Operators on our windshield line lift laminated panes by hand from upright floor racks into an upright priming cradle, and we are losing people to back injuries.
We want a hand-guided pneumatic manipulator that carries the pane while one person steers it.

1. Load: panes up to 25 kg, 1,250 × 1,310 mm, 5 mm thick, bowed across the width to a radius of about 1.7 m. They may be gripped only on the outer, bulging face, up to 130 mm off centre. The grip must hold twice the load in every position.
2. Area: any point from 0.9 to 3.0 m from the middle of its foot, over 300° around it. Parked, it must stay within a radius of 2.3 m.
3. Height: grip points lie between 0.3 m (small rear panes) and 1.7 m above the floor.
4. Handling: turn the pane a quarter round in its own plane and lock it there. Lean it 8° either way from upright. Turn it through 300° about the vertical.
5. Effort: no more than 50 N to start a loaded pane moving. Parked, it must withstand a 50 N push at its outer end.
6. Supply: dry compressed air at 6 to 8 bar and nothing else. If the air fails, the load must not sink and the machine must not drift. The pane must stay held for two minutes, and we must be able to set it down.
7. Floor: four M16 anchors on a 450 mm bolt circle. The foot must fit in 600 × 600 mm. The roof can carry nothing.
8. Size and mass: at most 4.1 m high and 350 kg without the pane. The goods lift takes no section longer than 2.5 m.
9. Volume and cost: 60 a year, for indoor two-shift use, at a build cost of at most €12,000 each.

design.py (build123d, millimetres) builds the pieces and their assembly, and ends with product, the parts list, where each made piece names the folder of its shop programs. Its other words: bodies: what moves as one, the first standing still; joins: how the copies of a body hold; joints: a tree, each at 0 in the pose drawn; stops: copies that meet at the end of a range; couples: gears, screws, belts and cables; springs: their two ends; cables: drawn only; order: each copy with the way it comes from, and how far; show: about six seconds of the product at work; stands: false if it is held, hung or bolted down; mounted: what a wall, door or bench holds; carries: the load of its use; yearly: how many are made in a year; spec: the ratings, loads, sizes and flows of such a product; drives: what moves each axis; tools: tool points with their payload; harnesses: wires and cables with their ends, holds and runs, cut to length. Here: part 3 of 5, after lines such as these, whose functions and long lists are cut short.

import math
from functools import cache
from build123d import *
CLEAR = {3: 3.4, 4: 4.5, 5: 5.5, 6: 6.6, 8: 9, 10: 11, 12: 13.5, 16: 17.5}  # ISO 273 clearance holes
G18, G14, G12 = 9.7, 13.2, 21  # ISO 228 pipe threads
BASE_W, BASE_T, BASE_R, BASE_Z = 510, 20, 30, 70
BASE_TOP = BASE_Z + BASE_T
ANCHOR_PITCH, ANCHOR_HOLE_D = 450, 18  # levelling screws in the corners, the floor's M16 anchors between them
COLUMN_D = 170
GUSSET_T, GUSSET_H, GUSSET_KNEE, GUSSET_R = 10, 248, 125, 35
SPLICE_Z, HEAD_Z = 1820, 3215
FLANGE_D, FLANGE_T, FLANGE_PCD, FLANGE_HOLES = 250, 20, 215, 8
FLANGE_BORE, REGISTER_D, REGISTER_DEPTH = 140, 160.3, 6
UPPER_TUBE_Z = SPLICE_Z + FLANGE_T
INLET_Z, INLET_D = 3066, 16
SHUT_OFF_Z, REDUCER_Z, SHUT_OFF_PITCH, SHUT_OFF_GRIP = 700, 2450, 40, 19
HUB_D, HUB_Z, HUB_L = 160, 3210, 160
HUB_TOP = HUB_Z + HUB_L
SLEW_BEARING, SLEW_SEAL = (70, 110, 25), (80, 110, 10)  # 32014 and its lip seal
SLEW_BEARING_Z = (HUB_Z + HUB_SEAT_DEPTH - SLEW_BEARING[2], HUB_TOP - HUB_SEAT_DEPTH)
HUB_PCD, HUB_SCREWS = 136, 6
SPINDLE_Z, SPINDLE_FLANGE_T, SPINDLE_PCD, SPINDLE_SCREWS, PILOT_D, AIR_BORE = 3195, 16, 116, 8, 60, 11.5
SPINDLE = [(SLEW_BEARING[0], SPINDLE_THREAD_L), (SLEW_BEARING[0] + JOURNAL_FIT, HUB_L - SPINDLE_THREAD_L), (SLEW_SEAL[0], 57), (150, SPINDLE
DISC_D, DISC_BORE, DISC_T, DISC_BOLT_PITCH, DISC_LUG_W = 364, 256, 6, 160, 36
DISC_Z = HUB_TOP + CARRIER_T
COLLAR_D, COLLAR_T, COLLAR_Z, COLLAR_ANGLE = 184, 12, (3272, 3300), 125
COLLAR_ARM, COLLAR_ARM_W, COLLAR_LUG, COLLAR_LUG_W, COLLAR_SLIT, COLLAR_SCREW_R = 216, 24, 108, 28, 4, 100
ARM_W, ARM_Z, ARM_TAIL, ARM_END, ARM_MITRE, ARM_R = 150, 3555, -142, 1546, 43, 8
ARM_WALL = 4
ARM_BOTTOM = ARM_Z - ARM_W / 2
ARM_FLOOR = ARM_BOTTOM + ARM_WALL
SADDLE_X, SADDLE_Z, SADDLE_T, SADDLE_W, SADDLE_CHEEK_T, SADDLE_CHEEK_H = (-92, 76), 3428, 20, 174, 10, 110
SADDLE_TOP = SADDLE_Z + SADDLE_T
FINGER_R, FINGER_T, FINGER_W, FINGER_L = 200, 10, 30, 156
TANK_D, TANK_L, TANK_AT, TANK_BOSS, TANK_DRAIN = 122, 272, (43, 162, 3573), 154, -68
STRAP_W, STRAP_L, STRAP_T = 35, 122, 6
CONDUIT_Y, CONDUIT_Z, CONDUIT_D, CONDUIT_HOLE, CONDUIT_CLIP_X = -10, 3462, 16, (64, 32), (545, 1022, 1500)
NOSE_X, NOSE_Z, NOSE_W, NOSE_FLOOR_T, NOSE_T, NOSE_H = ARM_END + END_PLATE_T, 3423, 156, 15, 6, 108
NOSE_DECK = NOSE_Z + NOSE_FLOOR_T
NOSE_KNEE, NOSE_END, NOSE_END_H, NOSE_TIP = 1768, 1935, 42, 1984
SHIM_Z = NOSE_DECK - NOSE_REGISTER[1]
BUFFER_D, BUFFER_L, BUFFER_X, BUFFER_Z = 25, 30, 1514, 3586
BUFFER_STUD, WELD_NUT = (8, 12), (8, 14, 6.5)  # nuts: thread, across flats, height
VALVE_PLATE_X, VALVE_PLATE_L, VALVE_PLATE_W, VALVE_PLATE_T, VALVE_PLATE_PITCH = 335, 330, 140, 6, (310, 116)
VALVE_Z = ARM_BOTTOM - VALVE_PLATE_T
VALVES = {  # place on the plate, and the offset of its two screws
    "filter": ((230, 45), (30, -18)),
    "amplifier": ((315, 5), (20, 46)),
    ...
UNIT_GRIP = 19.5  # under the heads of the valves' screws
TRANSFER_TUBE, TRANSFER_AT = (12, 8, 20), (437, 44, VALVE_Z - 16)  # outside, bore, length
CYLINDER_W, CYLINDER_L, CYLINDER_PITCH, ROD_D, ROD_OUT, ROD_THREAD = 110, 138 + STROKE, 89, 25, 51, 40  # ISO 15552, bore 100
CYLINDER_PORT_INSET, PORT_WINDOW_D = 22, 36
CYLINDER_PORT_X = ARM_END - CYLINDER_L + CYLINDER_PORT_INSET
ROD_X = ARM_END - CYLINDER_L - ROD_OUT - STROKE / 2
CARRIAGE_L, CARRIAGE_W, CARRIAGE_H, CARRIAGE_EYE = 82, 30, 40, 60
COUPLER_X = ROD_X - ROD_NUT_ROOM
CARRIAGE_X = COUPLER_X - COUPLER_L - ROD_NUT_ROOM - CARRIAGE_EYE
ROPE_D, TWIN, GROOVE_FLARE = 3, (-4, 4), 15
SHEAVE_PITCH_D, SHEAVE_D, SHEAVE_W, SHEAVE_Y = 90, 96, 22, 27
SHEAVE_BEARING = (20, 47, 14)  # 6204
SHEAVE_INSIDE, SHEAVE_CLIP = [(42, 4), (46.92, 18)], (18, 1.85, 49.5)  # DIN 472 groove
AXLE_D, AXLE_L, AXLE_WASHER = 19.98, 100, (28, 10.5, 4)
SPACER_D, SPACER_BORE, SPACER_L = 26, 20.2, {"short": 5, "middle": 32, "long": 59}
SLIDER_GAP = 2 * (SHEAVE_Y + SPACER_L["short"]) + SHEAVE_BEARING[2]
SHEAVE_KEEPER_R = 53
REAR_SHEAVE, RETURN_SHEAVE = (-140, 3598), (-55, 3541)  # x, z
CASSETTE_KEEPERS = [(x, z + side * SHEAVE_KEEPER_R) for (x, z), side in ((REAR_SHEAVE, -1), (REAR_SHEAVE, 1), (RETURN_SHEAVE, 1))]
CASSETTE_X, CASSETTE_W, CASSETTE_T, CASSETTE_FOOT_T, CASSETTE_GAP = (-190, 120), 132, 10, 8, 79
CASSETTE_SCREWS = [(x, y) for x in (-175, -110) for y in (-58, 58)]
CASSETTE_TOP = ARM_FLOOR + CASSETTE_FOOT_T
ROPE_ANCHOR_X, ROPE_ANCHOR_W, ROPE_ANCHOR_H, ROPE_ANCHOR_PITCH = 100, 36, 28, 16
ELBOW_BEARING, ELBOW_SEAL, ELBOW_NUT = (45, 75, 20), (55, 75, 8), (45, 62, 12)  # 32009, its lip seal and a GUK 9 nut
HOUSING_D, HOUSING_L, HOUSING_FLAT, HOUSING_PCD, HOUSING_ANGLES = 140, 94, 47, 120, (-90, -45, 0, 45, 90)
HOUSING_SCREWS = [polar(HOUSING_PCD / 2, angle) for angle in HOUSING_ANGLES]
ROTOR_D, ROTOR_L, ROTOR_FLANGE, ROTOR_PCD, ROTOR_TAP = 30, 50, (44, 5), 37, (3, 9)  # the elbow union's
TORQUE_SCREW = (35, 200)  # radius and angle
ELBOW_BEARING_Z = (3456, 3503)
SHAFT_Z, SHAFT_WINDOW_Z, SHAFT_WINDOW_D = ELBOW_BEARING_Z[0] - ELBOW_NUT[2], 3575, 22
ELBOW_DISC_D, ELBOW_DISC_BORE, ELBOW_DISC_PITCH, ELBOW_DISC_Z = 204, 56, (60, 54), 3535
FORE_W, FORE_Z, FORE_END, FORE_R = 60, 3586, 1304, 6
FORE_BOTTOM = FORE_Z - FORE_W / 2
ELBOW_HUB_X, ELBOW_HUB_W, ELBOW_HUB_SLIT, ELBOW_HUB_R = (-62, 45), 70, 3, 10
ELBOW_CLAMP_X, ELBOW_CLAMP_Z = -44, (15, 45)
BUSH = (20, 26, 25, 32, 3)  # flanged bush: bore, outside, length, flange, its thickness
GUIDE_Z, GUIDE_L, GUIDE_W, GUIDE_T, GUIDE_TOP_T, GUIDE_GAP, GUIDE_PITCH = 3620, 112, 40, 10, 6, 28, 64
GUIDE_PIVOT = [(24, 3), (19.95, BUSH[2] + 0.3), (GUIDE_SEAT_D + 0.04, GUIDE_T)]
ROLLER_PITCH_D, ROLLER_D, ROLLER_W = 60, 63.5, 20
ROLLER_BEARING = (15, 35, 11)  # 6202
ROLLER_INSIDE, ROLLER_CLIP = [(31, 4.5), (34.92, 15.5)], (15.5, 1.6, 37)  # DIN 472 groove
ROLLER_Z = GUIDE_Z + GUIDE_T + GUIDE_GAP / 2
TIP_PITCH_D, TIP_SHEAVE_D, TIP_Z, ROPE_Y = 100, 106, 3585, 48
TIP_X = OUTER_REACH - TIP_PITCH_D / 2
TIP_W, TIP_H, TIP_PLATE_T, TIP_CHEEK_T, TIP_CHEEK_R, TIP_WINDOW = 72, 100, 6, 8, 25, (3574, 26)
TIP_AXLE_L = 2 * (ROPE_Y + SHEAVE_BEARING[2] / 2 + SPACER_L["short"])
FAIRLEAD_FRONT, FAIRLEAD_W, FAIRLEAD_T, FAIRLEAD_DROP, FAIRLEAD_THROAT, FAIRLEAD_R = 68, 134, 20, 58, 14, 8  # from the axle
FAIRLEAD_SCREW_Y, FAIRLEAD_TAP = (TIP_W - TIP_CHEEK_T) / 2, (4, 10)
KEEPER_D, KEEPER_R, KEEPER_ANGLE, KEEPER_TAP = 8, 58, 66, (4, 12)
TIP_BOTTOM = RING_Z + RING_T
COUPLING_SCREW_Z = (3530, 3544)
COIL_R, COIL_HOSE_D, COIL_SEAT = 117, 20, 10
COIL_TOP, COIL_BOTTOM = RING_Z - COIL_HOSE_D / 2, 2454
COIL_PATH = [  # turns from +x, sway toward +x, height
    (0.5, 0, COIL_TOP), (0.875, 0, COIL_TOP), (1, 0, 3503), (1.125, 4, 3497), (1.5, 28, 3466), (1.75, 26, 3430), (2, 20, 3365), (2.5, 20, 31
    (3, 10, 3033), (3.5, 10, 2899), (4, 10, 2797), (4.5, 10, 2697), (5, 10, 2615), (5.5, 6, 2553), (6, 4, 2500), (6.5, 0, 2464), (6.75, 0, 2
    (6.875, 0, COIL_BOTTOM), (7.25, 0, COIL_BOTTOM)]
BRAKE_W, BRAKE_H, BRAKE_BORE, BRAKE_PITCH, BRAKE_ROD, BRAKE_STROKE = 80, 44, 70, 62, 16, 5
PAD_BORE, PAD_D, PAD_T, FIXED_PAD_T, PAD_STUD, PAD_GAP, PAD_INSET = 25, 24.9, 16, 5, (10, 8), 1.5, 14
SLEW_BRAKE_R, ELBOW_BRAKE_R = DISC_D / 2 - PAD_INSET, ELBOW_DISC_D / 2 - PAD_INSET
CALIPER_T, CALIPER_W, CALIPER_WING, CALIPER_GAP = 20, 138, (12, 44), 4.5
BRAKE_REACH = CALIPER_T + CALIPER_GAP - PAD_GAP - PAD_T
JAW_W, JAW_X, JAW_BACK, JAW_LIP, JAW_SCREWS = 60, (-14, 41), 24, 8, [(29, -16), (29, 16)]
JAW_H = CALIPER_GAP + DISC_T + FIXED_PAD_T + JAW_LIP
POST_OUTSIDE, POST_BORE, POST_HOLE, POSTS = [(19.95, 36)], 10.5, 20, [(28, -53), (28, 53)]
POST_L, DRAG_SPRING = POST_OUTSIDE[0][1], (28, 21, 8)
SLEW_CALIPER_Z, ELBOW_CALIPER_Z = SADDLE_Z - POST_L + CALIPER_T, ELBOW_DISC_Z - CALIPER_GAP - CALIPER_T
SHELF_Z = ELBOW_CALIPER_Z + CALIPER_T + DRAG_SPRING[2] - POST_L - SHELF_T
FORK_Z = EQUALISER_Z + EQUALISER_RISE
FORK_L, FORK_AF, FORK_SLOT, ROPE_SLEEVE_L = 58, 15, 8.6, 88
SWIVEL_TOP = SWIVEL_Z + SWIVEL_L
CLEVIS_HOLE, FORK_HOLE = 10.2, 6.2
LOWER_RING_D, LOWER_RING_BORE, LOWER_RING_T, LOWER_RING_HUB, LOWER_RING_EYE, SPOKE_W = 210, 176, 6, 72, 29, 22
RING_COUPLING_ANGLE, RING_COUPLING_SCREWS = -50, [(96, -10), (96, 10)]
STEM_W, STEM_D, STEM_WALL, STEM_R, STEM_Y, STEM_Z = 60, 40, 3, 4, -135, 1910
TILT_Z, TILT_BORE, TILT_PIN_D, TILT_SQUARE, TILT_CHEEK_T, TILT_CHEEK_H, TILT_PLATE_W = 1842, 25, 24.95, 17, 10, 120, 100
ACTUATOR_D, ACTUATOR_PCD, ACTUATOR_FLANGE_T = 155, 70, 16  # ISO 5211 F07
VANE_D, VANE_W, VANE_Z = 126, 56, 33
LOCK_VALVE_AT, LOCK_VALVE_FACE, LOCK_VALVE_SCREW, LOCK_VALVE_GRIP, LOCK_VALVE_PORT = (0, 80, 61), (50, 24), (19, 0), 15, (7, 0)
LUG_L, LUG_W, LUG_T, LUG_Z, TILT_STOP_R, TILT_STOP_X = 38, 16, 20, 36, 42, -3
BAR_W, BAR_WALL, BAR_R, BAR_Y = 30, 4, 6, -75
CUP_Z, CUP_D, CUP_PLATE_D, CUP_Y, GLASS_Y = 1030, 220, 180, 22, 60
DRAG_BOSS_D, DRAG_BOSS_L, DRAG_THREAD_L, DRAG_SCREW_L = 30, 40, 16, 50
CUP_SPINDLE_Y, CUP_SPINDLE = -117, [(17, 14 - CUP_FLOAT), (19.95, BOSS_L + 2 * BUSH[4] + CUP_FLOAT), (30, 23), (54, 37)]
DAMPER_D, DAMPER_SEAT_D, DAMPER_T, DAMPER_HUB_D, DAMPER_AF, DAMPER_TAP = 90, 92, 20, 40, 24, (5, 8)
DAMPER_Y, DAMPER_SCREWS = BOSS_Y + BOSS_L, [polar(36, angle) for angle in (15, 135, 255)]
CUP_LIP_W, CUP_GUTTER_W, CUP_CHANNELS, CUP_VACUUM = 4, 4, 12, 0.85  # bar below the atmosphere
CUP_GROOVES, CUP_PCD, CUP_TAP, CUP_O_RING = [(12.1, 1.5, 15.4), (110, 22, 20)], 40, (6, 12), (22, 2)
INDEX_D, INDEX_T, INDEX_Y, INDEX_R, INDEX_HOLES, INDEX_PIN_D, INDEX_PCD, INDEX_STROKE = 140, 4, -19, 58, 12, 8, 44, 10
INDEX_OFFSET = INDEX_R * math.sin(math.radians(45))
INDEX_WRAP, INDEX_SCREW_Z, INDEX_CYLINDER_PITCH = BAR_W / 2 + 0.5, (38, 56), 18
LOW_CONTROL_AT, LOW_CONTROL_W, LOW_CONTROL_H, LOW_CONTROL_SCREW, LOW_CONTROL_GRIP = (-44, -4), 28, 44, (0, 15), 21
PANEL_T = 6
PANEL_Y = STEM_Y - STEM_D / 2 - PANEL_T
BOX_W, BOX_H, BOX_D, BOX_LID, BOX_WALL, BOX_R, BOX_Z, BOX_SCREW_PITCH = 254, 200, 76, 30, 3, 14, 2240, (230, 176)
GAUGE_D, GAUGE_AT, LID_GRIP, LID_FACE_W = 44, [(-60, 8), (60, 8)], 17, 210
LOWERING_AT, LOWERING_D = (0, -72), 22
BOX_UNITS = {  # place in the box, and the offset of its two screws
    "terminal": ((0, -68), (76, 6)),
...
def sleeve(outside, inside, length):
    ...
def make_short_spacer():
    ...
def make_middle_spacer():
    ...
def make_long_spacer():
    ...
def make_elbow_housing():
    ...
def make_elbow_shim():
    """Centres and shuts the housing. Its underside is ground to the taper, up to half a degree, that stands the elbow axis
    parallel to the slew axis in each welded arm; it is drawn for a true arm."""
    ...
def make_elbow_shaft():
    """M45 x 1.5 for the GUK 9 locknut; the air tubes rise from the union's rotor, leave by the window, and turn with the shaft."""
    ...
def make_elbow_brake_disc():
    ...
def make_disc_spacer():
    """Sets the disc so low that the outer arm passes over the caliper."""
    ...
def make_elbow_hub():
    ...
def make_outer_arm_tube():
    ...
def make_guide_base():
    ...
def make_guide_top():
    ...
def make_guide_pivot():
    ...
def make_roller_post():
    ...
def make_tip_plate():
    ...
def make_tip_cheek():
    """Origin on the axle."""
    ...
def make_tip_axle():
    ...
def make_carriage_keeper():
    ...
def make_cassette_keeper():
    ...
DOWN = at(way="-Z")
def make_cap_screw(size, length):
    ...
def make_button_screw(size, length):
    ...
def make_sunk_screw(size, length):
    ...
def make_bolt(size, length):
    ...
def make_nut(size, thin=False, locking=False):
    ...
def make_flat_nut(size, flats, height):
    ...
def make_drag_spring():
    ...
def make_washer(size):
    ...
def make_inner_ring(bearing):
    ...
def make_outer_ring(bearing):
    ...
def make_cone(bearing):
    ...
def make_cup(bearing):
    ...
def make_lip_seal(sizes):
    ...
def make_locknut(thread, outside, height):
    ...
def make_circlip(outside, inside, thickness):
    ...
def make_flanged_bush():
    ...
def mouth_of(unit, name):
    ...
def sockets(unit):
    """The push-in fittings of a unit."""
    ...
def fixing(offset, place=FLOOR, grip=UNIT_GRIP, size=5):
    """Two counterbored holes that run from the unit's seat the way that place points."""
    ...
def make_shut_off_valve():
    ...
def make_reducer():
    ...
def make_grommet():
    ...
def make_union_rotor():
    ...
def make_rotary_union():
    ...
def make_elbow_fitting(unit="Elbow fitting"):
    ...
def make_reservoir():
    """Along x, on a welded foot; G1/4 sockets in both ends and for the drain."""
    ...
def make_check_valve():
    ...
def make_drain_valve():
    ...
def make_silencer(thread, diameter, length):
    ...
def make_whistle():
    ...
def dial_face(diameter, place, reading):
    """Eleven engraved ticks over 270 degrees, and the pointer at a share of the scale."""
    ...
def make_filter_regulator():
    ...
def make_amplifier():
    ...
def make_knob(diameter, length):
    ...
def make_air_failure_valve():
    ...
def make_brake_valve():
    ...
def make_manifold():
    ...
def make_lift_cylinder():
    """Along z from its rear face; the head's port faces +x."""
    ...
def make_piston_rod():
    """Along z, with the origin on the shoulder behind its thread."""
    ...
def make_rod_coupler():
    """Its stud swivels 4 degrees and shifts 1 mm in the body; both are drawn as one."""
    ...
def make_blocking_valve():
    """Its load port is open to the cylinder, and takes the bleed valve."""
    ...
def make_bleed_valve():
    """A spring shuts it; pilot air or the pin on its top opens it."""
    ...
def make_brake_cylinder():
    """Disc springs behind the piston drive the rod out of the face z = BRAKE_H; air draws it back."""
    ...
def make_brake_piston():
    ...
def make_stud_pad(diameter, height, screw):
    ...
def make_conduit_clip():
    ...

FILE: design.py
@cache
def make_tie_mount():
    with BuildPart() as mount:
        pad(25, 25, 2, 3)
        pad(12, 8, 6)
        pad(6, 10, 2, place=at(z=2), mode=Mode.SUBTRACT)
    return mount.part


def make_elbow_union():
    """Origin on the elbow shaft's end. The stem runs in the rotor; a fork round the torque screw's head keeps it from turning."""
    reach, angle = TORQUE_SCREW
    fork = at(z=SHIM_Z - SHAFT_Z - 4, spin=angle)
    with BuildPart() as union:
        boss(ROTOR_D - 2, 42, at(z=-ROTOR_FLANGE[1] - 0.5, way="-Z"))
        fillet(union.edges().sort_by(Axis.Z)[0], 6)
        boss(16, ROTOR_L, at(z=-6))
        boss(22, 6, at(z=2))
        pad(reach + 4, 16, 3, 2, fork * at(reach / 2 + 2))
        pad(12, 8.7, 3, place=fork * at(reach), mode=Mode.SUBTRACT)
        sockets("Elbow union")
    return union.part


def make_elbow_union_rotor():
    with BuildPart() as rotor:
        shaft([(ROTOR_D, ROTOR_L)])
        boss(*ROTOR_FLANGE, DOWN)
        sockets("Elbow union rotor")
        hole(16.1, ROTOR_L + 0.1, at(z=-6))
        hole(22.1, 6.1, at(z=1.95))
        hole(CLEAR[ROTOR_TAP[0]], ROTOR_FLANGE[1], *[at(x, y, way="-Z") for x, y in circle(ROTOR_PCD, 3)])
    return rotor.part


def make_tip_coupling():
    with BuildPart() as coupling:
        pad(26, 28, 98, 2, at(13, 0, -13))
        sockets("Tip coupling")
        hole(COIL_HOSE_D, COIL_SEAT, mouth_of("Tip coupling", "out") * DOWN)
        hole(5, 12, *[at(z=z - COIL_TOP, way="+X") for z in COUPLING_SCREW_Z])
    return coupling.part


def make_ring_coupling():
    """Placed about the middle of the lower ring."""
    with BuildPart() as coupling:
        pad(24, 34, 6, 3, at(101))
        hexagon(22, 46, at(COIL_R, 20, 6, "-Y"))
        sockets("Ring coupling")
        hole(COIL_HOSE_D, COIL_SEAT, mouth_of("Ring coupling", "in") * DOWN)
        hole(CLEAR[5], 6, *RING_COUPLING_SCREWS)
    return coupling.part


def coil(turns):
    """A point of the spiral hose, measured from the hook's axis."""
    before, after = next(span for span in zip(COIL_PATH, COIL_PATH[1:]) if turns <= span[1][0])
    _, sway, height = [a + (b - a) * (turns - before[0]) / (after[0] - before[0]) for a, b in zip(before, after)]
    return Vector(polar(COIL_R, -360 * turns)) + Vector(sway, 0, height)

def make_spiral_hose():
    """From the tip coupling down to the ring coupling; its weight closes the lower turns."""
    upper, lower = [Plane(Pos(-HOOK.position) * UNITS[unit][0] * mouth_of(unit, name)) for unit, name in (("Tip coupling", "out"), ("Ring coupling", "in"))]
    with BuildPart() as spiral:
        with BuildLine():
            for mouth in (upper, lower):
                Line(mouth.origin, mouth.offset(-COIL_SEAT).origin)
            Spline(upper.origin, *[coil(k / 8) for k in range(4, 58)], lower.origin, tangents=(upper.z_dir, -lower.z_dir), tangent_scalars=(1, 1))
        with BuildSketch(upper.offset(-COIL_SEAT)):
            Circle(COIL_HOSE_D / 2)
            pierce(COIL_HOSE_D - 3)
        sweep(is_frenet=True)
    return spiral.part


@cache
def make_hose_tie(outside, inside, thickness, rise):
    """Drawn tight round a hose ring and the spiral hose, whose middle lies rise above the ring's underside."""
    with BuildPart() as band:
        with BuildSketch(Plane.XZ):
            patch(inside / 2 - 0.1, outside / 2, 0, thickness)
            with Locations((COIL_R, rise)):
                Circle(COIL_HOSE_D / 2 + 0.3)
            bundle = make_hull()
            offset(amount=1.4)
            add(bundle, mode=Mode.SUBTRACT)
        extrude(amount=3.8, both=True)
    return band.part


@cache
def make_rope_stud():
    with BuildPart() as stud:
        boss(6, 24, DOWN)
        hexagon(10, 5)
        boss(6.4, 40)
        hole(ROPE_D, 30, at(z=40, way="-Z"))
    return stud.part


@cache
def make_rope_fork():
    with BuildPart() as fork:
        turned([(0, -8), (9, -8), (9, 24), (5, 36), (5, FORK_L), (0, FORK_L)])
        pad(FORK_SLOT, 20, 26, place=at(z=-8), mode=Mode.SUBTRACT)
        for side in (-1, 1):
            pad(4, 20, 26, place=at(side * (FORK_AF / 2 + 2), 0, -8), mode=Mode.SUBTRACT)
        hole(FORK_HOLE, 20, at(-10, way="+X"))
    return fork.part


def enclosure(depth):
    """One half of the control box, open toward +z, with a post in each corner."""
    pad(BOX_W, BOX_H, depth, BOX_R)
    pad(BOX_W - 2 * BOX_WALL, BOX_H - 2 * BOX_WALL, depth, BOX_R - BOX_WALL, at(z=BOX_WALL), Mode.SUBTRACT)
    boss(20, depth, *corners(*BOX_SCREW_PITCH))


def make_control_box():
    with BuildPart() as box:
        enclosure(BOX_D)
        hole(4, 12, *[at(x, y, BOX_D, "-Z") for x, y in corners(*BOX_SCREW_PITCH)])
        hole(CLEAR[5], BOX_WALL, *[screw for unit in BOX_UNITS.values() for screw in pair(*unit)])
        hole(GLAND_STUD[0] + 0.4, BOX_H, *[at(x, 0, z, "+Y" if side > 0 else "-Y") for x, side, z in BOX_GLANDS])
        hole(8, BOX_H, *[at(x, 0, BOX_TUBE_Z, "-Y") for x in BOX_TUBE_X])
        hole(15, BOX_H, at(WHISTLE_AT[0], 0, WHISTLE_AT[1], "-Y"))
        hole(CLEAR[5], BOX_WALL, *[(RESERVE_X + x, y) for x, y in RESERVE_SCREWS])
        hole(RESERVE_NECK_D + 1, BOX_WALL, (RESERVE_X, RESERVE_NECK))
    return box.part


def make_control_box_lid():
    """Its outer face lies on z = 0."""
    with BuildPart() as lid:
        enclosure(BOX_LID)
        fillet(lid.edges().group_by(Axis.Z)[0], BOX_WALL)
        for side in (-1, 1):  # seams between the face and its edge strips
            pad(1, BOX_H, 0.6, place=at(side * LID_FACE_W / 2), mode=Mode.SUBTRACT)
        hole(CLEAR[4], BOX_LID, *corners(*BOX_SCREW_PITCH))
        hole(12, BOX_LID - LID_GRIP, *corners(*BOX_SCREW_PITCH))
        hole(40, BOX_WALL, *GAUGE_AT)
        hole(LOWERING_D, BOX_WALL, (-LOWERING_AT[0], LOWERING_AT[1]))
    return lid.part


@cache
def make_conduit_gland():
    with BuildPart() as gland:
        boss(*GLAND_STUD, DOWN)
        hexagon(30, 6)
        boss(24, 16)
        hole(CONDUIT_D + 0.4, 30, at(z=-10))
    return gland.part


@cache
def make_gauge():
    with BuildPart() as gauge:
        boss(40, 18, DOWN)
        boss(GAUGE_D + 4, 5)
        hole(GAUGE_D - 8, 4, at(z=1))
        sockets("Gauge")
    return gauge.part


def make_gauge_dial(reading):
    with BuildPart() as dial:
        boss(GAUGE_D - 8, 2, at(z=1))
        dial_face(GAUGE_D - 8, at(z=3), reading)
    return dial.part


def make_lowering_button():
    with BuildPart() as button:
        shaft([(LOWERING_D + 7, 5), (LOWERING_D, 3)])
        pad(32, 50, 1, 2, at(0, 9))  # legend plate
        boss(LOWERING_D, 12, DOWN)
        pad(14, 14, 24, 2, DOWN)
        sockets("Lowering button")
    return button.part


def make_low_control():
    """The button on its underside lowers the load, the one on its side works the brakes."""
    with BuildPart() as valve:
        pad(LOW_CONTROL_W, LOW_CONTROL_H, LOW_CONTROL_W, 2)
        boss(16, 7, at(0, -LOW_CONTROL_H / 2, LOW_CONTROL_W / 2, "-Y"), at(LOW_CONTROL_W / 2, -10, LOW_CONTROL_W / 2, "+X"))
        pad(14, 10, 14, 2, at(19, 9, 11))
        sockets("Low control")
        fixing(LOW_CONTROL_SCREW, grip=LOW_CONTROL_GRIP, size=4)
    return valve.part


def face_ports(place):
    """Supply and outlet in a seat; an O-ring in the mating face seals each."""
    hole(4, 6, *[place * at(x) for x in (-5, 5)])


def make_valve_terminal():
    """Its sub-base carries both regulators and the ejector."""
    (_, middle), screws = BOX_UNITS["terminal"]
    with BuildPart() as unit:
        pad(208, 46, 44, 2)
        pad(208, 86, SUB_BASE_T, 2, at(0, 20))
        with GridLocations(20, 0, 7, 1):
            Box(17, 40, 66, align=UPRIGHT)
        sockets("Valve terminal")
        fixing(screws, grip=UNIT_GRIP - BOX_WALL)
        hole(G18, 8, BOX_WHISTLE * DOWN)
        for (x, y), offset in (BOX_UNITS[name] for name in ON_SUB_BASE):
            hole(CLEAR[5], SUB_BASE_T, *pair((x, y - middle), offset))
            face_ports(at(x, y - middle, SUB_BASE_T, "-Z"))
    return unit.part


@cache
def make_pilot_regulator():
    with BuildPart() as unit:
        pad(40, 40, 40, 3)
        boss(26, 72)
        face_ports(FLOOR)
        fixing(BOX_UNITS["empty"][1], grip=UNIT_GRIP - BOX_WALL)
    return unit.part


def make_ejector():
    with BuildPart() as unit:
        pad(24, 40, 36, 2)
        boss(16, 70)
        face_ports(FLOOR)
        fixing(BOX_UNITS["ejector"][1], grip=UNIT_GRIP - BOX_WALL)
    return unit.part


def make_vacuum_reserve():
    """Hangs behind the tool panel; its neck reaches through into the control box."""
    depth, wall = RESERVE_D / 2 + 12, 2
    with BuildPart() as unit:
        boss(RESERVE_D, RESERVE_L, at(0, -RESERVE_L / 2, -depth, "+Y"))
        fillet(unit.edges().filter_by(GeomType.CIRCLE), wall)
        pad(56, RESERVE_L - 20, 24, 4, DOWN)
        hole(RESERVE_D - 2 * wall, RESERVE_L - 2 * wall, at(0, wall - RESERVE_L / 2, -depth, "+Y"))
        boss(RESERVE_NECK_D, PANEL_T + BOX_WALL, (0, RESERVE_NECK))
        sockets("Vacuum reserve")
        hole(5, depth, mouth_of("Vacuum reserve", "air") * DOWN)
        hole(5, 14, *[at(x, y, way="-Z") for x, y in RESERVE_SCREWS])
    return unit.part


def button_box(unit, width, depth, screws):
    with BuildPart() as box:
        pad(width, width, depth, 5)
        fillet(box.edges().group_by(Axis.Z)[-1], 2)
        pad(width - 20, width - 20, depth - 6, 3, at(z=3), Mode.SUBTRACT)
        with BuildSketch(Plane.XY.offset(depth - 14)):
            Rectangle(2 * width, 2 * width)
            RectangleRounded(width - 1.6, width - 1.6, 4.2, mode=Mode.SUBTRACT)
        extrude(amount=0.8, mode=Mode.SUBTRACT)
        boss(KNOB_STEM, KNOB_STEM, at(z=depth))
        sockets(unit)
        fixing(screws, size=4)
        for x, y in pair((0, 0), (-screws[0], screws[1])):  # the lid's own screws
            hole(8, 3, at(x, y, depth, "-Z"))
            boss(6.5, 2.4, at(x, y, depth - 3))
            pad(7, 1, 1, place=at(x, y, depth - 1.6), mode=Mode.SUBTRACT)
        pad(24, 12, 1, 1, at(0, width / 2 - 10, depth))  # legend plate
    return box.part


@cache
def make_selector_box():
    return button_box("Selector box", SWITCH_W, SWITCH_D, SWITCH_SCREW)


def make_knob_box():
    return button_box("Knob box", KNOB_BOX_W, KNOB_BOX_D, KNOB_BOX_SCREW)


@cache
def make_selector_knob():
    with BuildPart() as knob:
        shaft([(29, 10)])
        pad(8, 27, 20, 3, at(spin=-40))
        hole(KNOB_STEM, KNOB_STEM)
    return knob.part


def grip_ring(unit):
    """The ring by which a control sits on a grip; the control itself lies toward +x."""
    boss(GRIP_D + 7, 20, at(z=-10))
    pad(16, 14, 20, 2, at(-22, 0, -10))
    sockets(unit)
    hole(GRIP_D, 80, at(z=-40))


@cache
def make_handle_valve():
    with BuildPart() as valve:
        pad(24, 24, 48, 3, at(27, 0, -24))
        boss(14, 12, at(36, 0, 12, "+X"), at(36, 0, -12, "+X"))
        grip_ring("Handle valve")
    return valve.part


def make_palm_button():
    with BuildPart() as button:
        boss(36, 9, at(26, way="+X"))
        fillet(button.edges().sort_by(Axis.X)[-1], 5)
        boss(18, 28, at(way="+X"))
        grip_ring("Palm button")
    return button.part


def make_lift_lever():
    """Its paddle stands beside the grip, within the thumb's reach."""
    with BuildPart() as lever:
        pad(24, 24, 48, 3, at(27, 0, -24))
        boss(10, 14, at(36, 0, 12, "+X"))
        pad(6, 16, 68, 2, at(50, 0, 4))
        grip_ring("Lift lever")
    return lever.part


def make_grip(length):
    with BuildPart() as grip:
        boss(GRIP_D, length + 3, at(z=-3))
        fillet(grip.edges().sort_by(Axis.Z)[0], 3)
        hole(0.97 * HANDLE_D, length)  # stretched onto the handle
    return grip.part


def make_saddle_clip():
    with BuildPart() as clip:
        pad(CLIP_PITCH + 14, 20, CLIP_FOOT_T, 2)
        pad(GRIP_D + 4, 20, GRIP_D / 2)
        boss(GRIP_D + 4, 20, at(0, 10, GRIP_D / 2, "-Y"))
        split(bisect_by=Plane.XY)
        pad(GRIP_D, 20, GRIP_D / 2, mode=Mode.SUBTRACT)
        hole(GRIP_D, 20, at(0, 10, GRIP_D / 2, "-Y"))
        hole(CLEAR[5], CLIP_FOOT_T, *pair((0, 0), (CLIP_PITCH / 2, 0)))
    return clip.part


def make_tilt_actuator():
    """Two ribbed half shells on a mounting boss, along z."""
    r, flange = ACTUATOR_D / 2, ACTUATOR_FLANGE_T
    with BuildPart() as case:
        turned([(0, 0), (43, 0), (43, flange), (30, flange), (30, 28), (r - 12, 30), (r - 10, 53), (r - 3, 53), (r - 3, 69), (r - 10, 69), (r - 12, 92), (20, 95), (20, 102), (0, 102)])
        with BuildSketch(*[Plane.XZ.rotated((0, 0, 15 + 30 * k)) for k in range(12)]):
            Polygon((18, 22), (r - 10, 26), (r - 4, 53), (r - 4, 69), (r - 10, 96), (18, 100), align=None)
        extrude(amount=2, both=True)
        boss(13, 24, *[at(x, y, 49) for x, y in circle(ACTUATOR_D - 13, 12)])
        pad(*LOCK_VALVE_FACE, 18, 2, LOCK_VALVE * DOWN)
        hole(5, 13, *[LOCK_VALVE * at(x, y, way="-Z") for x, y in pair((0, 0), LOCK_VALVE_SCREW)])
        hole(4, 20, *[LOCK_VALVE * at(x, y, way="-Z") for x, y in pair((0, 0), LOCK_VALVE_PORT)])
        hole(8, flange, *circle(ACTUATOR_PCD, 4, 45))
        hole(30.1, 92)
        hole(VANE_D, VANE_W, at(z=VANE_Z))
    return case.part


def make_tilt_lock_valve():
    """Two cross-piloted check valves shut the air in the actuator; a throttle screw for each sets its speed."""
    with BuildPart() as valve:
        pad(*LOCK_VALVE_FACE, 36, 2)
        sockets("Tilt lock valve")
        boss(8, 20, *[at(x, y, 24, "-Y") for x, y in pair((0, 0), LOCK_VALVE_PORT)])
        hole(4, 6, *pair((0, 0), LOCK_VALVE_PORT))
        fixing(LOCK_VALVE_SCREW, grip=LOCK_VALVE_GRIP)
    return valve.part


def make_tilt_rotor():
    with BuildPart() as rotor:
        boss(30, 89.9, at(z=2))
        pad(VANE_D - 1, 10, VANE_W - 0.2, place=at(z=VANE_Z + 0.1))
        pad(TILT_SQUARE, TILT_SQUARE, 24, mode=Mode.SUBTRACT)
    return rotor.part


def make_tube_plug():
    ribs = BAR_W - 2 * BAR_WALL + 0.08
    with BuildPart() as plug:
        pad(BAR_W, BAR_W, 3, BAR_R)
        pad(ribs, ribs, 10, 2, DOWN)
    return plug.part


def make_index_cylinder():
    with BuildPart() as cylinder:
        pad(29, 29, 42, 3)
        sockets("Index cylinder")
        hole(16, 8 + INDEX_STROKE, at(z=14))
        hole(INDEX_PIN_D + 0.1, 43, at(z=14))
        hole(4, 12, *corners(INDEX_CYLINDER_PITCH))
    return cylinder.part


def make_index_pin():
    with BuildPart() as pin:
        boss(INDEX_PIN_D, 52, at(z=14 + INDEX_STROKE))
        chamfer(pin.edges().sort_by(Axis.Z)[-1], 1)
        boss(15.9, 8, at(z=14 + INDEX_STROKE))
    return pin.part


def make_cup_damper():
    with BuildPart() as case:
        shaft([(DAMPER_D, DAMPER_T)])
        hole(DAMPER_HUB_D + 0.1, DAMPER_T)
        hole(DAMPER_D - 7, 7.2, at(z=9.9))
        hole(*DAMPER_TAP, *DAMPER_SCREWS)
    return case.part


def make_damper_rotor():
    """Its discs shear the oil in the case; they are drawn as one."""
    recess = BUSH[4] + 1
    with BuildPart() as rotor:
        boss(DAMPER_HUB_D, DAMPER_T - recess, at(z=recess))
        boss(DAMPER_D - 8, 7, at(z=10))
        with BuildSketch():
            Circle(CUP_SPINDLE[2][0] / 2 + 0.05)
            Rectangle(DAMPER_AF + 0.1, DAMPER_HUB_D, mode=Mode.INTERSECT)
        extrude(amount=DAMPER_T, mode=Mode.SUBTRACT)
    return rotor.part


def make_drag_screw():
    with BuildPart() as screw:
        shaft([(24, 10)])
        boss(8, DRAG_SCREW_L, DOWN)
    return screw.part


def make_vacuum_stem():
    with BuildPart() as stem:
        boss(G18, 7, DOWN)
        hexagon(14, 4)
        boss(9, 20)
        boss(13, 2, at(z=20))
        hole(5, 24, at(z=-7))
    return stem.part


def make_vacuum_swivel():
    with BuildPart() as banjo:
        boss(17, 15.6, at(z=4.2))
        sockets("Vacuum swivel")
        hole(9.1, 24)
    return banjo.part


def make_suction_cup_plate():
    with BuildPart() as plate:
        turned([(0, 0), (27, 0), (27, 8), (CUP_PLATE_D / 2 - 2, 8), (CUP_PLATE_D / 2, 10), (CUP_PLATE_D / 2, 16), (0, 16)])
        boss(9, 4, *[at(x, y, 4) for x, y in circle(CUP_PLATE_D - 36, 6)])
        hole(12, 16)
        hole(*CUP_TAP, *circle(CUP_PCD, 4, 45))
    return plate.part


def make_suction_cup():
    """Only the outer lip seals: channels lead the vacuum across the tread, which takes the shear."""
    r, plate = CUP_D / 2, CUP_PLATE_D / 2
    lip, tread = r - CUP_LIP_W, r - CUP_LIP_W - CUP_GUTTER_W
    with BuildPart() as seal:
        turned([(plate - 14, 16), (plate, 16), (plate, 11), (plate + 5, 11), (plate + 6, 22), (r, 31), (r, 50),
                (lip, 50), (lip, 31.5), (tread, 30), (tread, 50), (plate - 6, 50)])
        with Locations((0, 0, 31)), PolarLocations(plate - 2, CUP_CHANNELS):
            Box(2 * (tread - plate + 3), CUP_GUTTER_W, 20, align=UPRIGHT, mode=Mode.SUBTRACT)
        with Locations(CUP.inverse() * GLASS * at(z=GLASS_BOW_R, way="+Y")):
            Cylinder(GLASS_BOW_R, 2 * CUP_D, mode=Mode.SUBTRACT)
    return seal.part


def make_windshield():
    """Origin under the cup; the glass bows away toward +z."""
    with BuildPart() as glass:
        with Locations(at(z=GLASS_BOW_R, way="+Y")):
            Cylinder(GLASS_BOW_R, 2 * GLASS_H)
            Cylinder(GLASS_BOW_R - GLASS_T, 2 * GLASS_H, mode=Mode.SUBTRACT)
        with BuildSketch(Plane(at(0, GLASS_RISE, -10))) as outline:
            with BuildLine():
                sides = [ThreePointArc((side * GLASS_BOTTOM_W / 2, -GLASS_H / 2), (side * GLASS_W / 2, 0), (side * GLASS_TOP_W / 2, GLASS_H / 2)) for side in (-1, 1)]
                for end in (0, 1):
                    Line(sides[0] @ end, sides[1] @ end)
            make_face()
            fillet(outline.vertices(), 25)
        extrude(amount=200, dir=(0, 0, 1), mode=Mode.INTERSECT)
    return glass.part


# ---- Places that several copies share
def spread(frame, points, z=0, way="+Z"):
    return [frame * at(x, y, z, way) for x, y in points]


def wheel(frame, width):
    """From the middle of a wheel to its face."""
    return frame * Pos(0, 0, -width / 2)


def back_to_back(frame, heights, bearing):
    return [frame * at(z=heights[0]), frame * at(z=heights[1] + bearing[2], way="-Z")]


SLEW_BEARINGS, ELBOW_BEARINGS = back_to_back(FLOOR, SLEW_BEARING_Z, SLEW_BEARING), back_to_back(ELBOW, ELBOW_BEARING_Z, ELBOW_BEARING)
TANK = ARM * Pos(*TANK_AT)
VALVE = {name: ARM * at(*place, VALVE_Z) for name, (place, _) in VALVES.items()}
TRANSFER = ARM * at(*TRANSFER_AT, "+X")
IN_BOX = {name: BOX * at(*place, BOX_WALL + SUB_BASE_T * (name in ON_SUB_BASE)) for name, (place, _) in BOX_UNITS.items()}
RESERVE = BOX * at(RESERVE_X, 0, -PANEL_T)
CHECK_VALVE = TANK * at(TANK_BOSS, way="+X", spin=-90)
DRAIN_VALVE = TANK * at(TANK_DRAIN, 0, -TANK_D / 2 - 10, "-Z", 180)
CALIPERS = [ARM * at(0, -SLEW_BRAKE_R, SLEW_CALIPER_Z, "-Z", 90), ELBOW * at(-ELBOW_BRAKE_R, 0, ELBOW_CALIPER_Z, spin=180)]
JAWS = [caliper * at(z=CALIPER_T) for caliper in CALIPERS]
POST_ENDS = spread(JAWS[0], POSTS) + spread(JAWS[1], POSTS, DRAG_SPRING[2])
BLOCKING_VALVE = ARM * at(CYLINDER_PORT_X, -CYLINDER_W / 2, ARM_Z, "-Y", 180)
BUFFERS = [ARM * at(BUFFER_X, side * ARM_W / 2, BUFFER_Z, way) for side, way in SIDES]
COLLARS = [at(z=z, spin=COLLAR_ANGLE) for z in COLLAR_Z]
AXLES = [ARM * at(x, 0, z, "+Y") for x, z in (REAR_SHEAVE, RETURN_SHEAVE, (CARRIAGE_X, ARM_Z))]
AXLE_ENDS = [axle * at(way=way) * Pos(0, 0, AXLE_L / 2) for axle in AXLES for way in ("-Z", "+Z")]
TIP = FORE * at(TIP_X, 0, TIP_Z, "+Y")
KEEPER = TIP * Pos(*polar(KEEPER_R, 180 - KEEPER_ANGLE))
FAIRLEAD_SCREWS = [FORE * at(TIP_X + FAIRLEAD_FRONT, side * FAIRLEAD_SCREW_Y, TIP_Z - FAIRLEAD_DROP, "+X") for side in (-1, 1)]
KEEPERS = [ARM * at(x, 0, z, "+Y") for x, z in CASSETTE_KEEPERS + pair((CARRIAGE_X, ARM_Z), (0, SHEAVE_KEEPER_R))]
KEEPER_ENDS = [rod * at(way=way) * Pos(0, 0, gap / 2 + CASSETTE_T) for rod, gap in zip(KEEPERS, [CASSETTE_GAP] * 3 + [SLIDER_GAP] * 2) for way in ("-Z", "+Z")]
SHEAVES = [axle * Pos(0, 0, y) for axle, y in ((AXLES[0], -SHEAVE_Y), (AXLES[1], 0), (AXLES[2], -SHEAVE_Y), (AXLES[2], SHEAVE_Y), (TIP, -ROPE_Y), (TIP, ROPE_Y))]
SHEAVE_FACES = [[sheave * at(z=side * SHEAVE_BEARING[2] / 2, way=way) for side, way in ((-1, "-Z"), (1, "+Z"))] for sheave in SHEAVES]
ROLLERS = spread(GUIDE, pair((0, 0), (0, GUIDE_PITCH / 2)), ROLLER_Z)
ROPE_STUDS = [ARM * at(ROPE_ANCHOR_X + CASSETTE_T, SHEAVE_Y + side * ROPE_ANCHOR_PITCH / 2, ARM_Z - SHEAVE_PITCH_D / 2, "+X") for side in (-1, 1)]
FORKS = [HOOK * at(0, side * ROPE_Y, FORK_Z) for side in (-1, 1)]
LOWER_RING = SWIVEL * at(z=SWIVEL_TOP + LOWER_RING_T)
TILT = TOOL * at(0, STEM_Y, TILT_Z, "+X")
ACTUATOR = TOOL * at(-STEM_W / 2 - TILT_CHEEK_T, STEM_Y, TILT_Z, "-X")
TILT_STOPS = [TOOL * at(TILT_STOP_X, STEM_Y - TILT_STOP_R, TILT_Z, way) for way in ("+Z", "-Z")]
PANEL = TOOL * at(0, PANEL_Y, 0, "-Y")
KNOB_BOX = TOOL * at(KNOB_BOX_AT[0], SIDE_GRIP_Y - GRIP_D / 2 - KNOB_PLATE_T, KNOB_BOX_AT[1], "-Y")
SADDLE_CLIP = TOOL * at(SIDE_HANDLE_X, SIDE_GRIP_Y - GRIP_D / 2, KNOB_BOX_AT[1], "+Y")
HANDLE_CLAMP = TOOL * at(0, BAR_Y - BAR_W / 2, LOWER_HANDLE_Z, "-Y")
HANDLE = {
    "upper": TOOL * at(HANDLE_PITCH, PANEL_Y, HANDLE_Z, "-Z", 90),
    "middle": TOOL * at(0, PANEL_Y, HANDLE_Z, spin=-90),
    "side": TOOL * at(SIDE_HANDLE_X, SIDE_HANDLE_Y, SIDE_HANDLE_Z, spin=-90),
    "lower": TOOL * at(0, BAR_Y - BAR_W / 2 - CLAMP_T, LOWER_HANDLE_Z, spin=-90),
}
HANDLE_END = {name: HANDLE[name] * Pos(reach, 0, -drop) for name, (reach, drop) in HANDLES.items()}
GRIP_L = {name: drop - HANDLE_BEND - 3 for name, (_, drop) in HANDLES.items()}
BRACKET = TOOL * at(0, BAR_Y - BAR_W / 2, CUP_Z, "-Y")
CUP_AXIS = TOOL * at(0, 0, CUP_Z, "+Y")
SPINDLE_SHOULDER = CUP_AXIS * at(z=CUP_SPINDLE_Y + CUP_SPINDLE[0][1], way="-Z")
UNITS = {
    "Shut-off valve": [at(0, COLUMN_D / 2, SHUT_OFF_Z, "+Y")],
    "Reducer": [at(0, COLUMN_D / 2, REDUCER_Z, "+Y")],
    "Rotary union": [at(z=SPINDLE_Z)],
    "Elbow fitting": [VALVE["filter"] * at(-8, 40, -16, "+Y"), CHECK_VALVE * at(48, 0, 16, "+X", -135), TANK * at(-TANK_BOSS, way="-X", spin=-70)],
    "Long elbow fitting": [ARM * at(z=SPINDLE_Z + length_of(SPINDLE)), VALVE["manifold"] * at(0, 44, -20, "+Y", 90)],
    "Filter regulator": [VALVE["filter"]],
    "Amplifier": [VALVE["amplifier"]],
    "Air failure valve": [VALVE["guard"]],
    "Brake valve": [VALVE["brake"]],
    "Manifold": [VALVE["manifold"]],
    "Blocking valve": [BLOCKING_VALVE],
    "Bleed valve": [BLOCKING_VALVE * LOAD_PORT],
    "Elbow union": [ELBOW * at(z=SHAFT_Z)],
    "Elbow union rotor": [FORE * at(z=SHAFT_Z)],
    "Brake cylinder": [caliper * at(z=-BRAKE_H) for caliper in CALIPERS],
    "Tip coupling": [FORE * at(FORE_END + TIP_PLATE_T, 0, COIL_TOP)],
    "Ring coupling": [LOWER_RING * Rot(0, 0, RING_COUPLING_ANGLE)],
    "Valve terminal": [IN_BOX["terminal"]],
    "Vacuum reserve": [RESERVE],
    "Gauge": [BOX * at(*GAUGE_AT[0], BOX_D + BOX_LID)],
    "Vacuum gauge": [BOX * at(*GAUGE_AT[1], BOX_D + BOX_LID)],
    "Lowering button": [BOX * at(*LOWERING_AT, BOX_D + BOX_LID)],
    "Selector box": spread(PANEL, SWITCH_AT),
    "Knob box": [KNOB_BOX],
    "Handle valve": [HANDLE_END["middle"] * at(z=515, spin=280), HANDLE_END["middle"] * at(z=125, spin=280), HANDLE_END["side"] * at(z=125, spin=90)],
    "Palm button": [HANDLE_END["middle"] * at(z=625, spin=310)],
    "Lift lever": [HANDLE_END["side"] * at(z=15, spin=60)],
    "Tilt lock valve": [ACTUATOR * LOCK_VALVE],
    "Index cylinder": [TOOL * at(-INDEX_OFFSET, BAR_Y - BAR_W / 2, CUP_Z + INDEX_OFFSET, "+Y")],
    "Low control": [TOOL * at(LOW_CONTROL_AT[0], BAR_Y - BAR_W / 2, CUP_Z + LOW_CONTROL_AT[1], "+Y")],
    "Vacuum swivel": [TOOL * at(0, CUP_SPINDLE_Y, CUP_Z, "-Y", -50)],
}
LINE_ENDS = [("Handle valve", 2), ("Lift lever", 1), ("Selector box", 2)]
GLANDS = [BOX * at(x, side * BOX_H / 2, z, "+Y" if side > 0 else "-Y") for x, side, z in BOX_GLANDS]
CONDUIT_CLIPS = [ARM * at(x, CONDUIT_Y, ARM_BOTTOM, "-Z") for x in CONDUIT_CLIP_X]
TIE_MOUNTS = [
    *[ARM * at(x, -ARM_W / 2, z, "-Y") for x, z in ((620, 3555), (840, 3555), (620, 3505), (1000, 3505), (1380, 3505), (250, 3505))],
    *[TOOL * at(14, STEM_Y + STEM_D / 2, z, "+Y", 90) for z in (1995, 1935)]]
FLANGE_BOLTS = spread(FLOOR, circle(FLANGE_PCD, 4), SPLICE_Z - FLANGE_T, "-Z") + spread(FLOOR, circle(FLANGE_PCD, 4, 45), HEAD_Z + FLANGE_T)
FLANGE_NUTS = [bolt * at(z=-2 * FLANGE_T, way="-Z") for bolt in FLANGE_BOLTS]
ANCHORS = corners(ANCHOR_PITCH)

if __name__ == "__main__":
    assembly = Compound(children=[
        at(z=BASE_Z) * make_base_plate(),  # Base plate-1
        *[Rot(0, 0, 45 + 90 * k) * at(0, GUSSET_T / 2, BASE_TOP, "-Y") * make_gusset() for k in range(4)],  # Gusset
        *[p * make_bolt(16, 110) for p in spread(FLOOR, ANCHORS, 10, "-Z")],  # Anchor bolt
        *[p * make_nut(16) for p in spread(FLOOR, ANCHORS, BASE_Z, "-Z") + spread(FLOOR, ANCHORS, BASE_TOP + 3)],  # Anchor nut
        *[p * make_washer(16) for p in spread(FLOOR, ANCHORS, BASE_TOP)],  # Anchor washer
        at(z=BASE_TOP) * make_lower_column_tube(),  # Lower column tube-1
        at(z=UPPER_TUBE_Z) * make_upper_column_tube(),  # Upper column tube-1
        *[p * make_column_flange() for p in (at(z=SPLICE_Z - FLANGE_T), at(z=UPPER_TUBE_Z, way="-Z"), at(z=HEAD_Z - FLANGE_T))],  # Column flange
        at(z=SPLICE_Z - REGISTER_DEPTH) * make_splice_ring(),  # Splice ring-1
        *[p * make_bolt(12, 60) for p in FLANGE_BOLTS],  # Flange bolt
        *[p * make_washer(12) for p in FLANGE_NUTS],  # Flange washer
        *[p * Pos(0, 0, 2.5) * make_nut(12, locking=True) for p in FLANGE_NUTS],  # Flange nut
        UNITS["Shut-off valve"][0] * make_shut_off_valve(),  # Shut-off valve-1
        UNITS["Reducer"][0] * make_reducer(),  # Reducer-1
        *[p * make_cap_screw(5, 25) for name in ("Shut-off valve", "Reducer") for p in spread(UNITS[name][0], pair((0, 0), (0, SHUT_OFF_PITCH / 2)), SHUT_OFF_GRIP)],  # Shut-off screw
        at(0, -COLUMN_D / 2, INLET_Z, "-Y") * make_grommet(),  # Grommet-1

        at(z=HUB_Z) * make_slew_hub(),  # Slew hub-1
        *[p * make_stop_collar() for p in COLLARS],  # Stop collar

        *[p * at(-COLLAR_LUG_W / 2, COLLAR_SCREW_R, COLLAR_T / 2, "-X") * make_cap_screw(6, 30) for p in COLLARS],  # Collar screw
        at(z=HUB_TOP) * make_disc_carrier(),  # Disc carrier-1
        *[p * make_sunk_screw(8, 25) for p in spread(FLOOR, circle(HUB_PCD, HUB_SCREWS), DISC_Z)],  # Carrier screw
        at(z=DISC_Z) * make_slew_brake_disc(),  # Slew brake disc-1
        *[p * make_bolt(8, 30) for p in spread(FLOOR, corners(DISC_BOLT_PITCH), DISC_Z + DISC_T)],  # Disc bolt
        *[p * make_nut(8, locking=True) for p in spread(FLOOR, corners(DISC_BOLT_PITCH), HUB_TOP, "-Z")],  # Disc nut
        *[p * make_cup(SLEW_BEARING) for p in SLEW_BEARINGS],  # Slew bearing cup
        *[p * make_cone(SLEW_BEARING) for p in SLEW_BEARINGS],  # Slew bearing cone
        *[p * make_lip_seal(SLEW_SEAL) for p in (at(z=HUB_Z + 2), at(z=HUB_TOP - 1, way="-Z"))],  # Lip seal
        ARM * at(z=SPINDLE_Z) * make_slew_spindle(),  # Slew spindle-1
        at(z=HUB_Z) * make_seal_sleeve(),  # Seal sleeve-1
        at(z=HUB_Z, way="-Z") * make_locknut(70, 92, 14),  # Slew locknut-1
        *[p * make_cap_screw(12, 35) for p in spread(ARM, circle(SPINDLE_PCD, SPINDLE_SCREWS, 180 / SPINDLE_SCREWS), SADDLE_Z - SPINDLE_FLANGE_T, "-Z")],  # Spindle screw
        UNITS["Rotary union"][0] * make_rotary_union(),  # Rotary union-1
        UNITS["Rotary union"][0] * make_union_rotor(),  # Union rotor-1

        ARM * at(ARM_TAIL, 0, ARM_Z, "+X", 90) * make_inner_arm_tube(),  # Inner arm tube-1
        ARM * at(z=SADDLE_Z) * make_saddle_base(),  # Saddle base-1
        *[ARM * at(0, y, SADDLE_TOP, "-Y") * make_saddle_cheek() for y in (-ARM_W / 2, ARM_W / 2 + SADDLE_CHEEK_T)],  # Saddle cheek
        ARM * at(-FINGER_R - FINGER_T, 0, SADDLE_Z, "+X") * make_stop_bar(),  # Stop bar-1
        ARM * at(TANK_AT[0], ARM_W / 2 + SADDLE_CHEEK_T, ARM_BOTTOM - STRAP_T) * make_tank_strap(),  # Tank strap-1
        ARM * at(ARM_END, 0, NOSE_Z, "+X") * make_end_plate(),  # End plate-1
        ELBOW * at(z=NOSE_Z) * make_nose_floor(),  # Nose floor-1
        *[ARM * at(NOSE_X, y, NOSE_DECK, "-Y") * make_nose_side() for y in (NOSE_T - NOSE_W / 2, NOSE_W / 2)],  # Nose side
        ARM * at((NOSE_X + NOSE_KNEE) / 2, 0, NOSE_DECK + NOSE_H - NOSE_T) * make_nose_top(),  # Nose top-1
        ELBOW * at(-ELBOW_BRAKE_R, 0, SHELF_Z, spin=180) * make_brake_shelf(),  # Brake shelf-1
        *[p * make_stud_pad(BUFFER_D, BUFFER_L, BUFFER_STUD) for p in BUFFERS],  # Buffer
        *[p * at(z=-ARM_WALL, way="-Z") * make_flat_nut(*WELD_NUT) for p in BUFFERS],  # Buffer nut
        ARM * COVER_PLANE.location * make_rear_cover(),  # Rear cover-1
        *[p * make_button_screw(5, 10) for p in spread(ARM * COVER_PLANE.location, pair((0, 0), (0, (CASSETTE_GAP + CASSETTE_T) / 2)), 0, "-Z")],  # Cover screw

        *[p * make_caliper_plate() for p in CALIPERS],  # Caliper plate
        *[p * make_brake_caliper() for p in JAWS],  # Brake caliper
        *[p * make_sunk_screw(8, 40) for jaw in JAWS for p in spread(jaw, JAW_SCREWS, JAW_H)],  # Caliper screw
        *[p * at(z=JAW_H - JAW_LIP, way="-Z") * make_stud_pad(PAD_D, FIXED_PAD_T, PAD_STUD) for p in JAWS],  # Fixed pad
        *[p * make_brake_cylinder() for p in UNITS["Brake cylinder"]],  # Brake cylinder
        *[p * make_brake_piston() for p in UNITS["Brake cylinder"]],  # Brake piston
        *[p * at(z=BRAKE_REACH) * make_stud_pad(PAD_D, PAD_T, PAD_STUD) for p in CALIPERS],  # Brake pad
        *[p * make_cap_screw(6, 45) for cylinder in UNITS["Brake cylinder"] for p in spread(cylinder, corners(BRAKE_PITCH), 8, "-Z")],  # Brake screw
        *[p * DOWN * make_caliper_post() for p in POST_ENDS],  # Caliper post
        *[p * DOWN * make_drag_spring() for p in POST_ENDS[2:]],  # Drag spring
        *[p * sleeve(*AXLE_WASHER) for p in POST_ENDS],  # Post washer
        *[p * at(z=AXLE_WASHER[2]) * make_cap_screw(10, 55) for p in POST_ENDS],  # Post screw

        TANK * make_reservoir(),  # Reservoir-1
        ARM * at(*TANK_AT[:2], ARM_BOTTOM - STRAP_T, "-Z") * make_cap_screw(8, 16),  # Tank screw-1
        CHECK_VALVE * make_check_valve(),  # Check valve-1
        DRAIN_VALVE * make_drain_valve(),  # Drain valve-1
        DRAIN_VALVE * at(50, 0, 16, "+X") * make_silencer(G18, 16, 22),  # Drain silencer-1
        *[p * make_elbow_fitting() for p in UNITS["Elbow fitting"]],  # Elbow fitting
        *[p * make_elbow_fitting("Long elbow fitting") for p in UNITS["Long elbow fitting"]],  # Long elbow fitting
        ARM * at(VALVE_PLATE_X, 0, VALVE_Z) * make_valve_plate(),  # Valve plate-1
        *[p * make_button_screw(4, 10) for p in spread(ARM, corners(*VALVE_PLATE_PITCH, (VALVE_PLATE_X, 0)), VALVE_Z, "-Z")],  # Valve plate screw
        VALVE["filter"] * make_filter_regulator(),  # Filter regulator-1
        VALVE["filter"] * at(-26, 0, -48, "-Z") * make_silencer(G18, 14, 18),  # Filter drain-1
        VALVE["amplifier"] * make_amplifier(),  # Amplifier-1
        VALVE["amplifier"] * at(z=-90, way="-Z") * make_knob(36, 34),  # Amplifier knob-1
        VALVE["amplifier"] * at(22, 84, -40, "+X") * make_silencer(G14, 24, 44),  # Exhaust silencer-1
        VALVE["guard"] * make_air_failure_valve(),  # Air failure valve-1
        VALVE["guard"] * GUARD_WHISTLE * make_whistle(),  # Air failure whistle-1
        VALVE["brake"] * make_brake_valve(),  # Brake valve-1
        VALVE["manifold"] * make_manifold(),  # Manifold-1
        TRANSFER * sleeve(*TRANSFER_TUBE),  # Transfer tube-1
        *[p * make_cap_screw(5, 25) for valve in VALVES.values() for p in spread(ARM, pair(*valve), VALVE_Z - UNIT_GRIP, "-Z")],  # Valve screw
        *[p * make_conduit_clip() for p in CONDUIT_CLIPS],  # Conduit clip
        *[p * at(0, -CONDUIT_D, 6) * make_button_screw(4, 10) for p in CONDUIT_CLIPS],  # Clip screw
        *[p * make_tie_mount() for p in TIE_MOUNTS],  # Tie mount

        ARM * at(ARM_END, 0, ARM_Z, "-X") * make_lift_cylinder(),  # Lift cylinder-1
        ARM * at(ROD_X, 0, ARM_Z, "-X") * make_piston_rod(),  # Piston rod-1
        *[p * make_cap_screw(10, 25) for p in spread(ARM * at(NOSE_X, 0, ARM_Z, "+X"), corners(CYLINDER_PITCH))],  # Cylinder screw
        UNITS["Blocking valve"][0] * make_blocking_valve(),  # Blocking valve-1
        UNITS["Bleed valve"][0] * make_bleed_valve(),  # Bleed valve-1
        ARM * at(ARM_END - CYLINDER_PORT_INSET, -CYLINDER_W / 2, ARM_Z, "-Y") * make_silencer(G12, 26, 8),  # Breather-1
        *[ARM * at(x, 0, ARM_Z, "+X") * make_nut(20, thin=True) for x in (COUPLER_X, CARRIAGE_X + CARRIAGE_EYE)],  # Rod nut
        ARM * at(COUPLER_X, 0, ARM_Z, "-X") * make_rod_coupler(),  # Rod coupler-1
        ARM * at(CARRIAGE_X + CARRIAGE_EYE, 0, ARM_Z, "-X") * make_carriage_block(),  # Carriage block-1
        *[p * at(z=SPACER_L["short"]) * make_carriage_slider() for p in (SHEAVE_FACES[2][0], SHEAVE_FACES[3][1])],  # Carriage slider
        ARM * at(z=ARM_FLOOR) * make_cassette_foot(),  # Cassette foot-1
        *[ARM * at(0, y, CASSETTE_TOP, "-Y") * make_cassette_cheek() for y in (-CASSETTE_GAP / 2, CASSETTE_GAP / 2 + CASSETTE_T)],  # Cassette cheek
        ARM * at(ROPE_ANCHOR_X, SHEAVE_Y, CASSETTE_TOP, "+X") * make_rope_anchor(),  # Rope anchor-1
        *[p * make_cap_screw(8, 12) for p in spread(ARM, CASSETTE_SCREWS, ARM_BOTTOM, "-Z")],  # Cassette screw
        *[p * make_rope_stud() for p in ROPE_STUDS],  # Rope stud
        *[p * at(z=-CASSETTE_T, way="-Z") * make_nut(6, locking=True) for p in ROPE_STUDS],  # Stud nut
        *[wheel(p, AXLE_L) * make_sheave_axle() for p in AXLES],  # Sheave axle
        *[p * sleeve(*AXLE_WASHER) for p in AXLE_ENDS],  # Axle washer
        *[p * at(z=AXLE_WASHER[2]) * make_cap_screw(10, 20) for p in AXLE_ENDS],  # Axle screw
        *[wheel(p, SHEAVE_W) * make_reeving_sheave() for p in SHEAVES[:4]],  # Reeving sheave
        *[wheel(p, SHEAVE_W) * make_tip_sheave() for p in SHEAVES[4:]],  # Tip sheave
        *[wheel(p, SHEAVE_BEARING[2]) * make_outer_ring(SHEAVE_BEARING) for p in SHEAVES],  # Sheave bearing outer
        *[wheel(p, SHEAVE_BEARING[2]) * make_inner_ring(SHEAVE_BEARING) for p in SHEAVES],  # Sheave bearing inner
        *[faces[1] * make_circlip(SHEAVE_CLIP[2], 41, 1.75) for faces in SHEAVE_FACES],  # Sheave circlip
        *[p * make_short_spacer() for p in [SHEAVE_FACES[0][0], *[face for faces in SHEAVE_FACES[2:] for face in faces]]],  # Short spacer
        *[p * make_middle_spacer() for p in SHEAVE_FACES[1]],  # Middle spacer
        SHEAVE_FACES[0][1] * make_long_spacer(),  # Long spacer-1
        *[wheel(p, CASSETTE_GAP) * make_cassette_keeper() for p in KEEPERS[:3]],  # Cassette keeper
        *[wheel(p, SLIDER_GAP) * make_carriage_keeper() for p in KEEPERS[3:]],  # Carriage keeper
        *[p * make_button_screw(4, 16) for p in KEEPER_ENDS],  # Reeving keeper screw

        ELBOW * at(z=NOSE_DECK) * make_elbow_housing(),  # Elbow housing-1
        ELBOW * at(z=NOSE_DECK + HOUSING_L - 0.5, way="-Z") * make_lip_seal(ELBOW_SEAL),  # Elbow seal-1
        ELBOW * at(z=SHIM_Z) * make_elbow_shim(),  # Elbow shim-1
        ELBOW * at(*polar(*TORQUE_SCREW), SHIM_Z, "-Z") * make_cap_screw(5, 6),  # Torque screw-1
        UNITS["Elbow union"][0] * make_elbow_union(),  # Elbow union-1
        UNITS["Elbow union rotor"][0] * make_elbow_union_rotor(),  # Elbow union rotor-1
        *[p * make_cap_screw(3, 10) for p in spread(FORE, circle(ROTOR_PCD, 3), SHAFT_Z - ROTOR_FLANGE[1], "-Z")],  # Union screw
        *[p * make_cap_screw(10, 35) for p in spread(ELBOW, HOUSING_SCREWS, NOSE_Z, "-Z")],  # Housing screw
        *[p * make_cup(ELBOW_BEARING) for p in ELBOW_BEARINGS],  # Elbow bearing outer
        *[p * make_cone(ELBOW_BEARING) for p in ELBOW_BEARINGS],  # Elbow bearing inner
        FORE * at(z=SHAFT_Z) * make_elbow_shaft(),  # Elbow shaft-1
        FORE * at(z=ELBOW_BEARING_Z[0], way="-Z") * make_locknut(*ELBOW_NUT),  # Elbow locknut-1
        FORE * at(z=FORE_BOTTOM, way="-Z") * make_disc_spacer(),  # Disc spacer-1
        FORE * at(z=ELBOW_DISC_Z + DISC_T, way="-Z") * make_elbow_brake_disc(),  # Elbow brake disc-1
        *[p * make_sunk_screw(6, 30) for p in spread(FORE, corners(*ELBOW_DISC_PITCH), ELBOW_DISC_Z, "-Z")],  # Elbow disc screw
        FORE * at(z=FORE_BOTTOM) * make_elbow_hub(),  # Elbow hub-1
        *[FORE * at(ELBOW_CLAMP_X, -ELBOW_HUB_W / 2, FORE_BOTTOM + z, "-Y") * make_cap_screw(10, 60) for z in ELBOW_CLAMP_Z],  # Hub clamp screw
        FORE * at(ELBOW_HUB_X[1], 0, FORE_Z, "+X") * make_outer_arm_tube(),  # Outer arm tube-1
        FORE * at(z=GUIDE_Z - BUSH[4]) * make_flanged_bush(),  # Guide bush-1
        GUIDE * at(z=GUIDE_Z + GUIDE_T - length_of(GUIDE_PIVOT)) * make_guide_pivot(),  # Guide pivot-1
        GUIDE * at(z=GUIDE_Z) * make_guide_base(),  # Guide base-1
        GUIDE * at(z=ROLLER_Z + GUIDE_GAP / 2) * make_guide_top(),  # Guide top-1
        *[p * at(z=side * GUIDE_GAP / 2, way=way) * make_roller_post() for side, way in ((-1, "+Z"), (1, "-Z")) for p in ROLLERS],  # Roller post
        *[p * at(z=GUIDE_GAP / 2 + GUIDE_TOP_T) * make_cap_screw(10, 45) for p in ROLLERS],  # Roller screw
        *[wheel(p, ROLLER_W) * make_guide_roller() for p in ROLLERS],  # Guide roller
        *[wheel(p, ROLLER_BEARING[2]) * make_outer_ring(ROLLER_BEARING) for p in ROLLERS],  # Roller bearing outer
        *[wheel(p, ROLLER_BEARING[2]) * make_inner_ring(ROLLER_BEARING) for p in ROLLERS],  # Roller bearing inner
        *[p * at(z=ROLLER_BEARING[2] / 2) * make_circlip(ROLLER_CLIP[2], 30, 1.5) for p in ROLLERS],  # Roller circlip
        FORE * at(FORE_END, 0, TIP_BOTTOM, "+X") * make_tip_plate(),  # Tip plate-1
        *[FORE * at(TIP_X, y, TIP_Z, "-Y") * make_tip_cheek() for y in (TIP_CHEEK_T - TIP_W / 2, TIP_W / 2)],  # Tip cheek
        wheel(TIP, TIP_AXLE_L) * make_tip_axle(),  # Tip axle-1
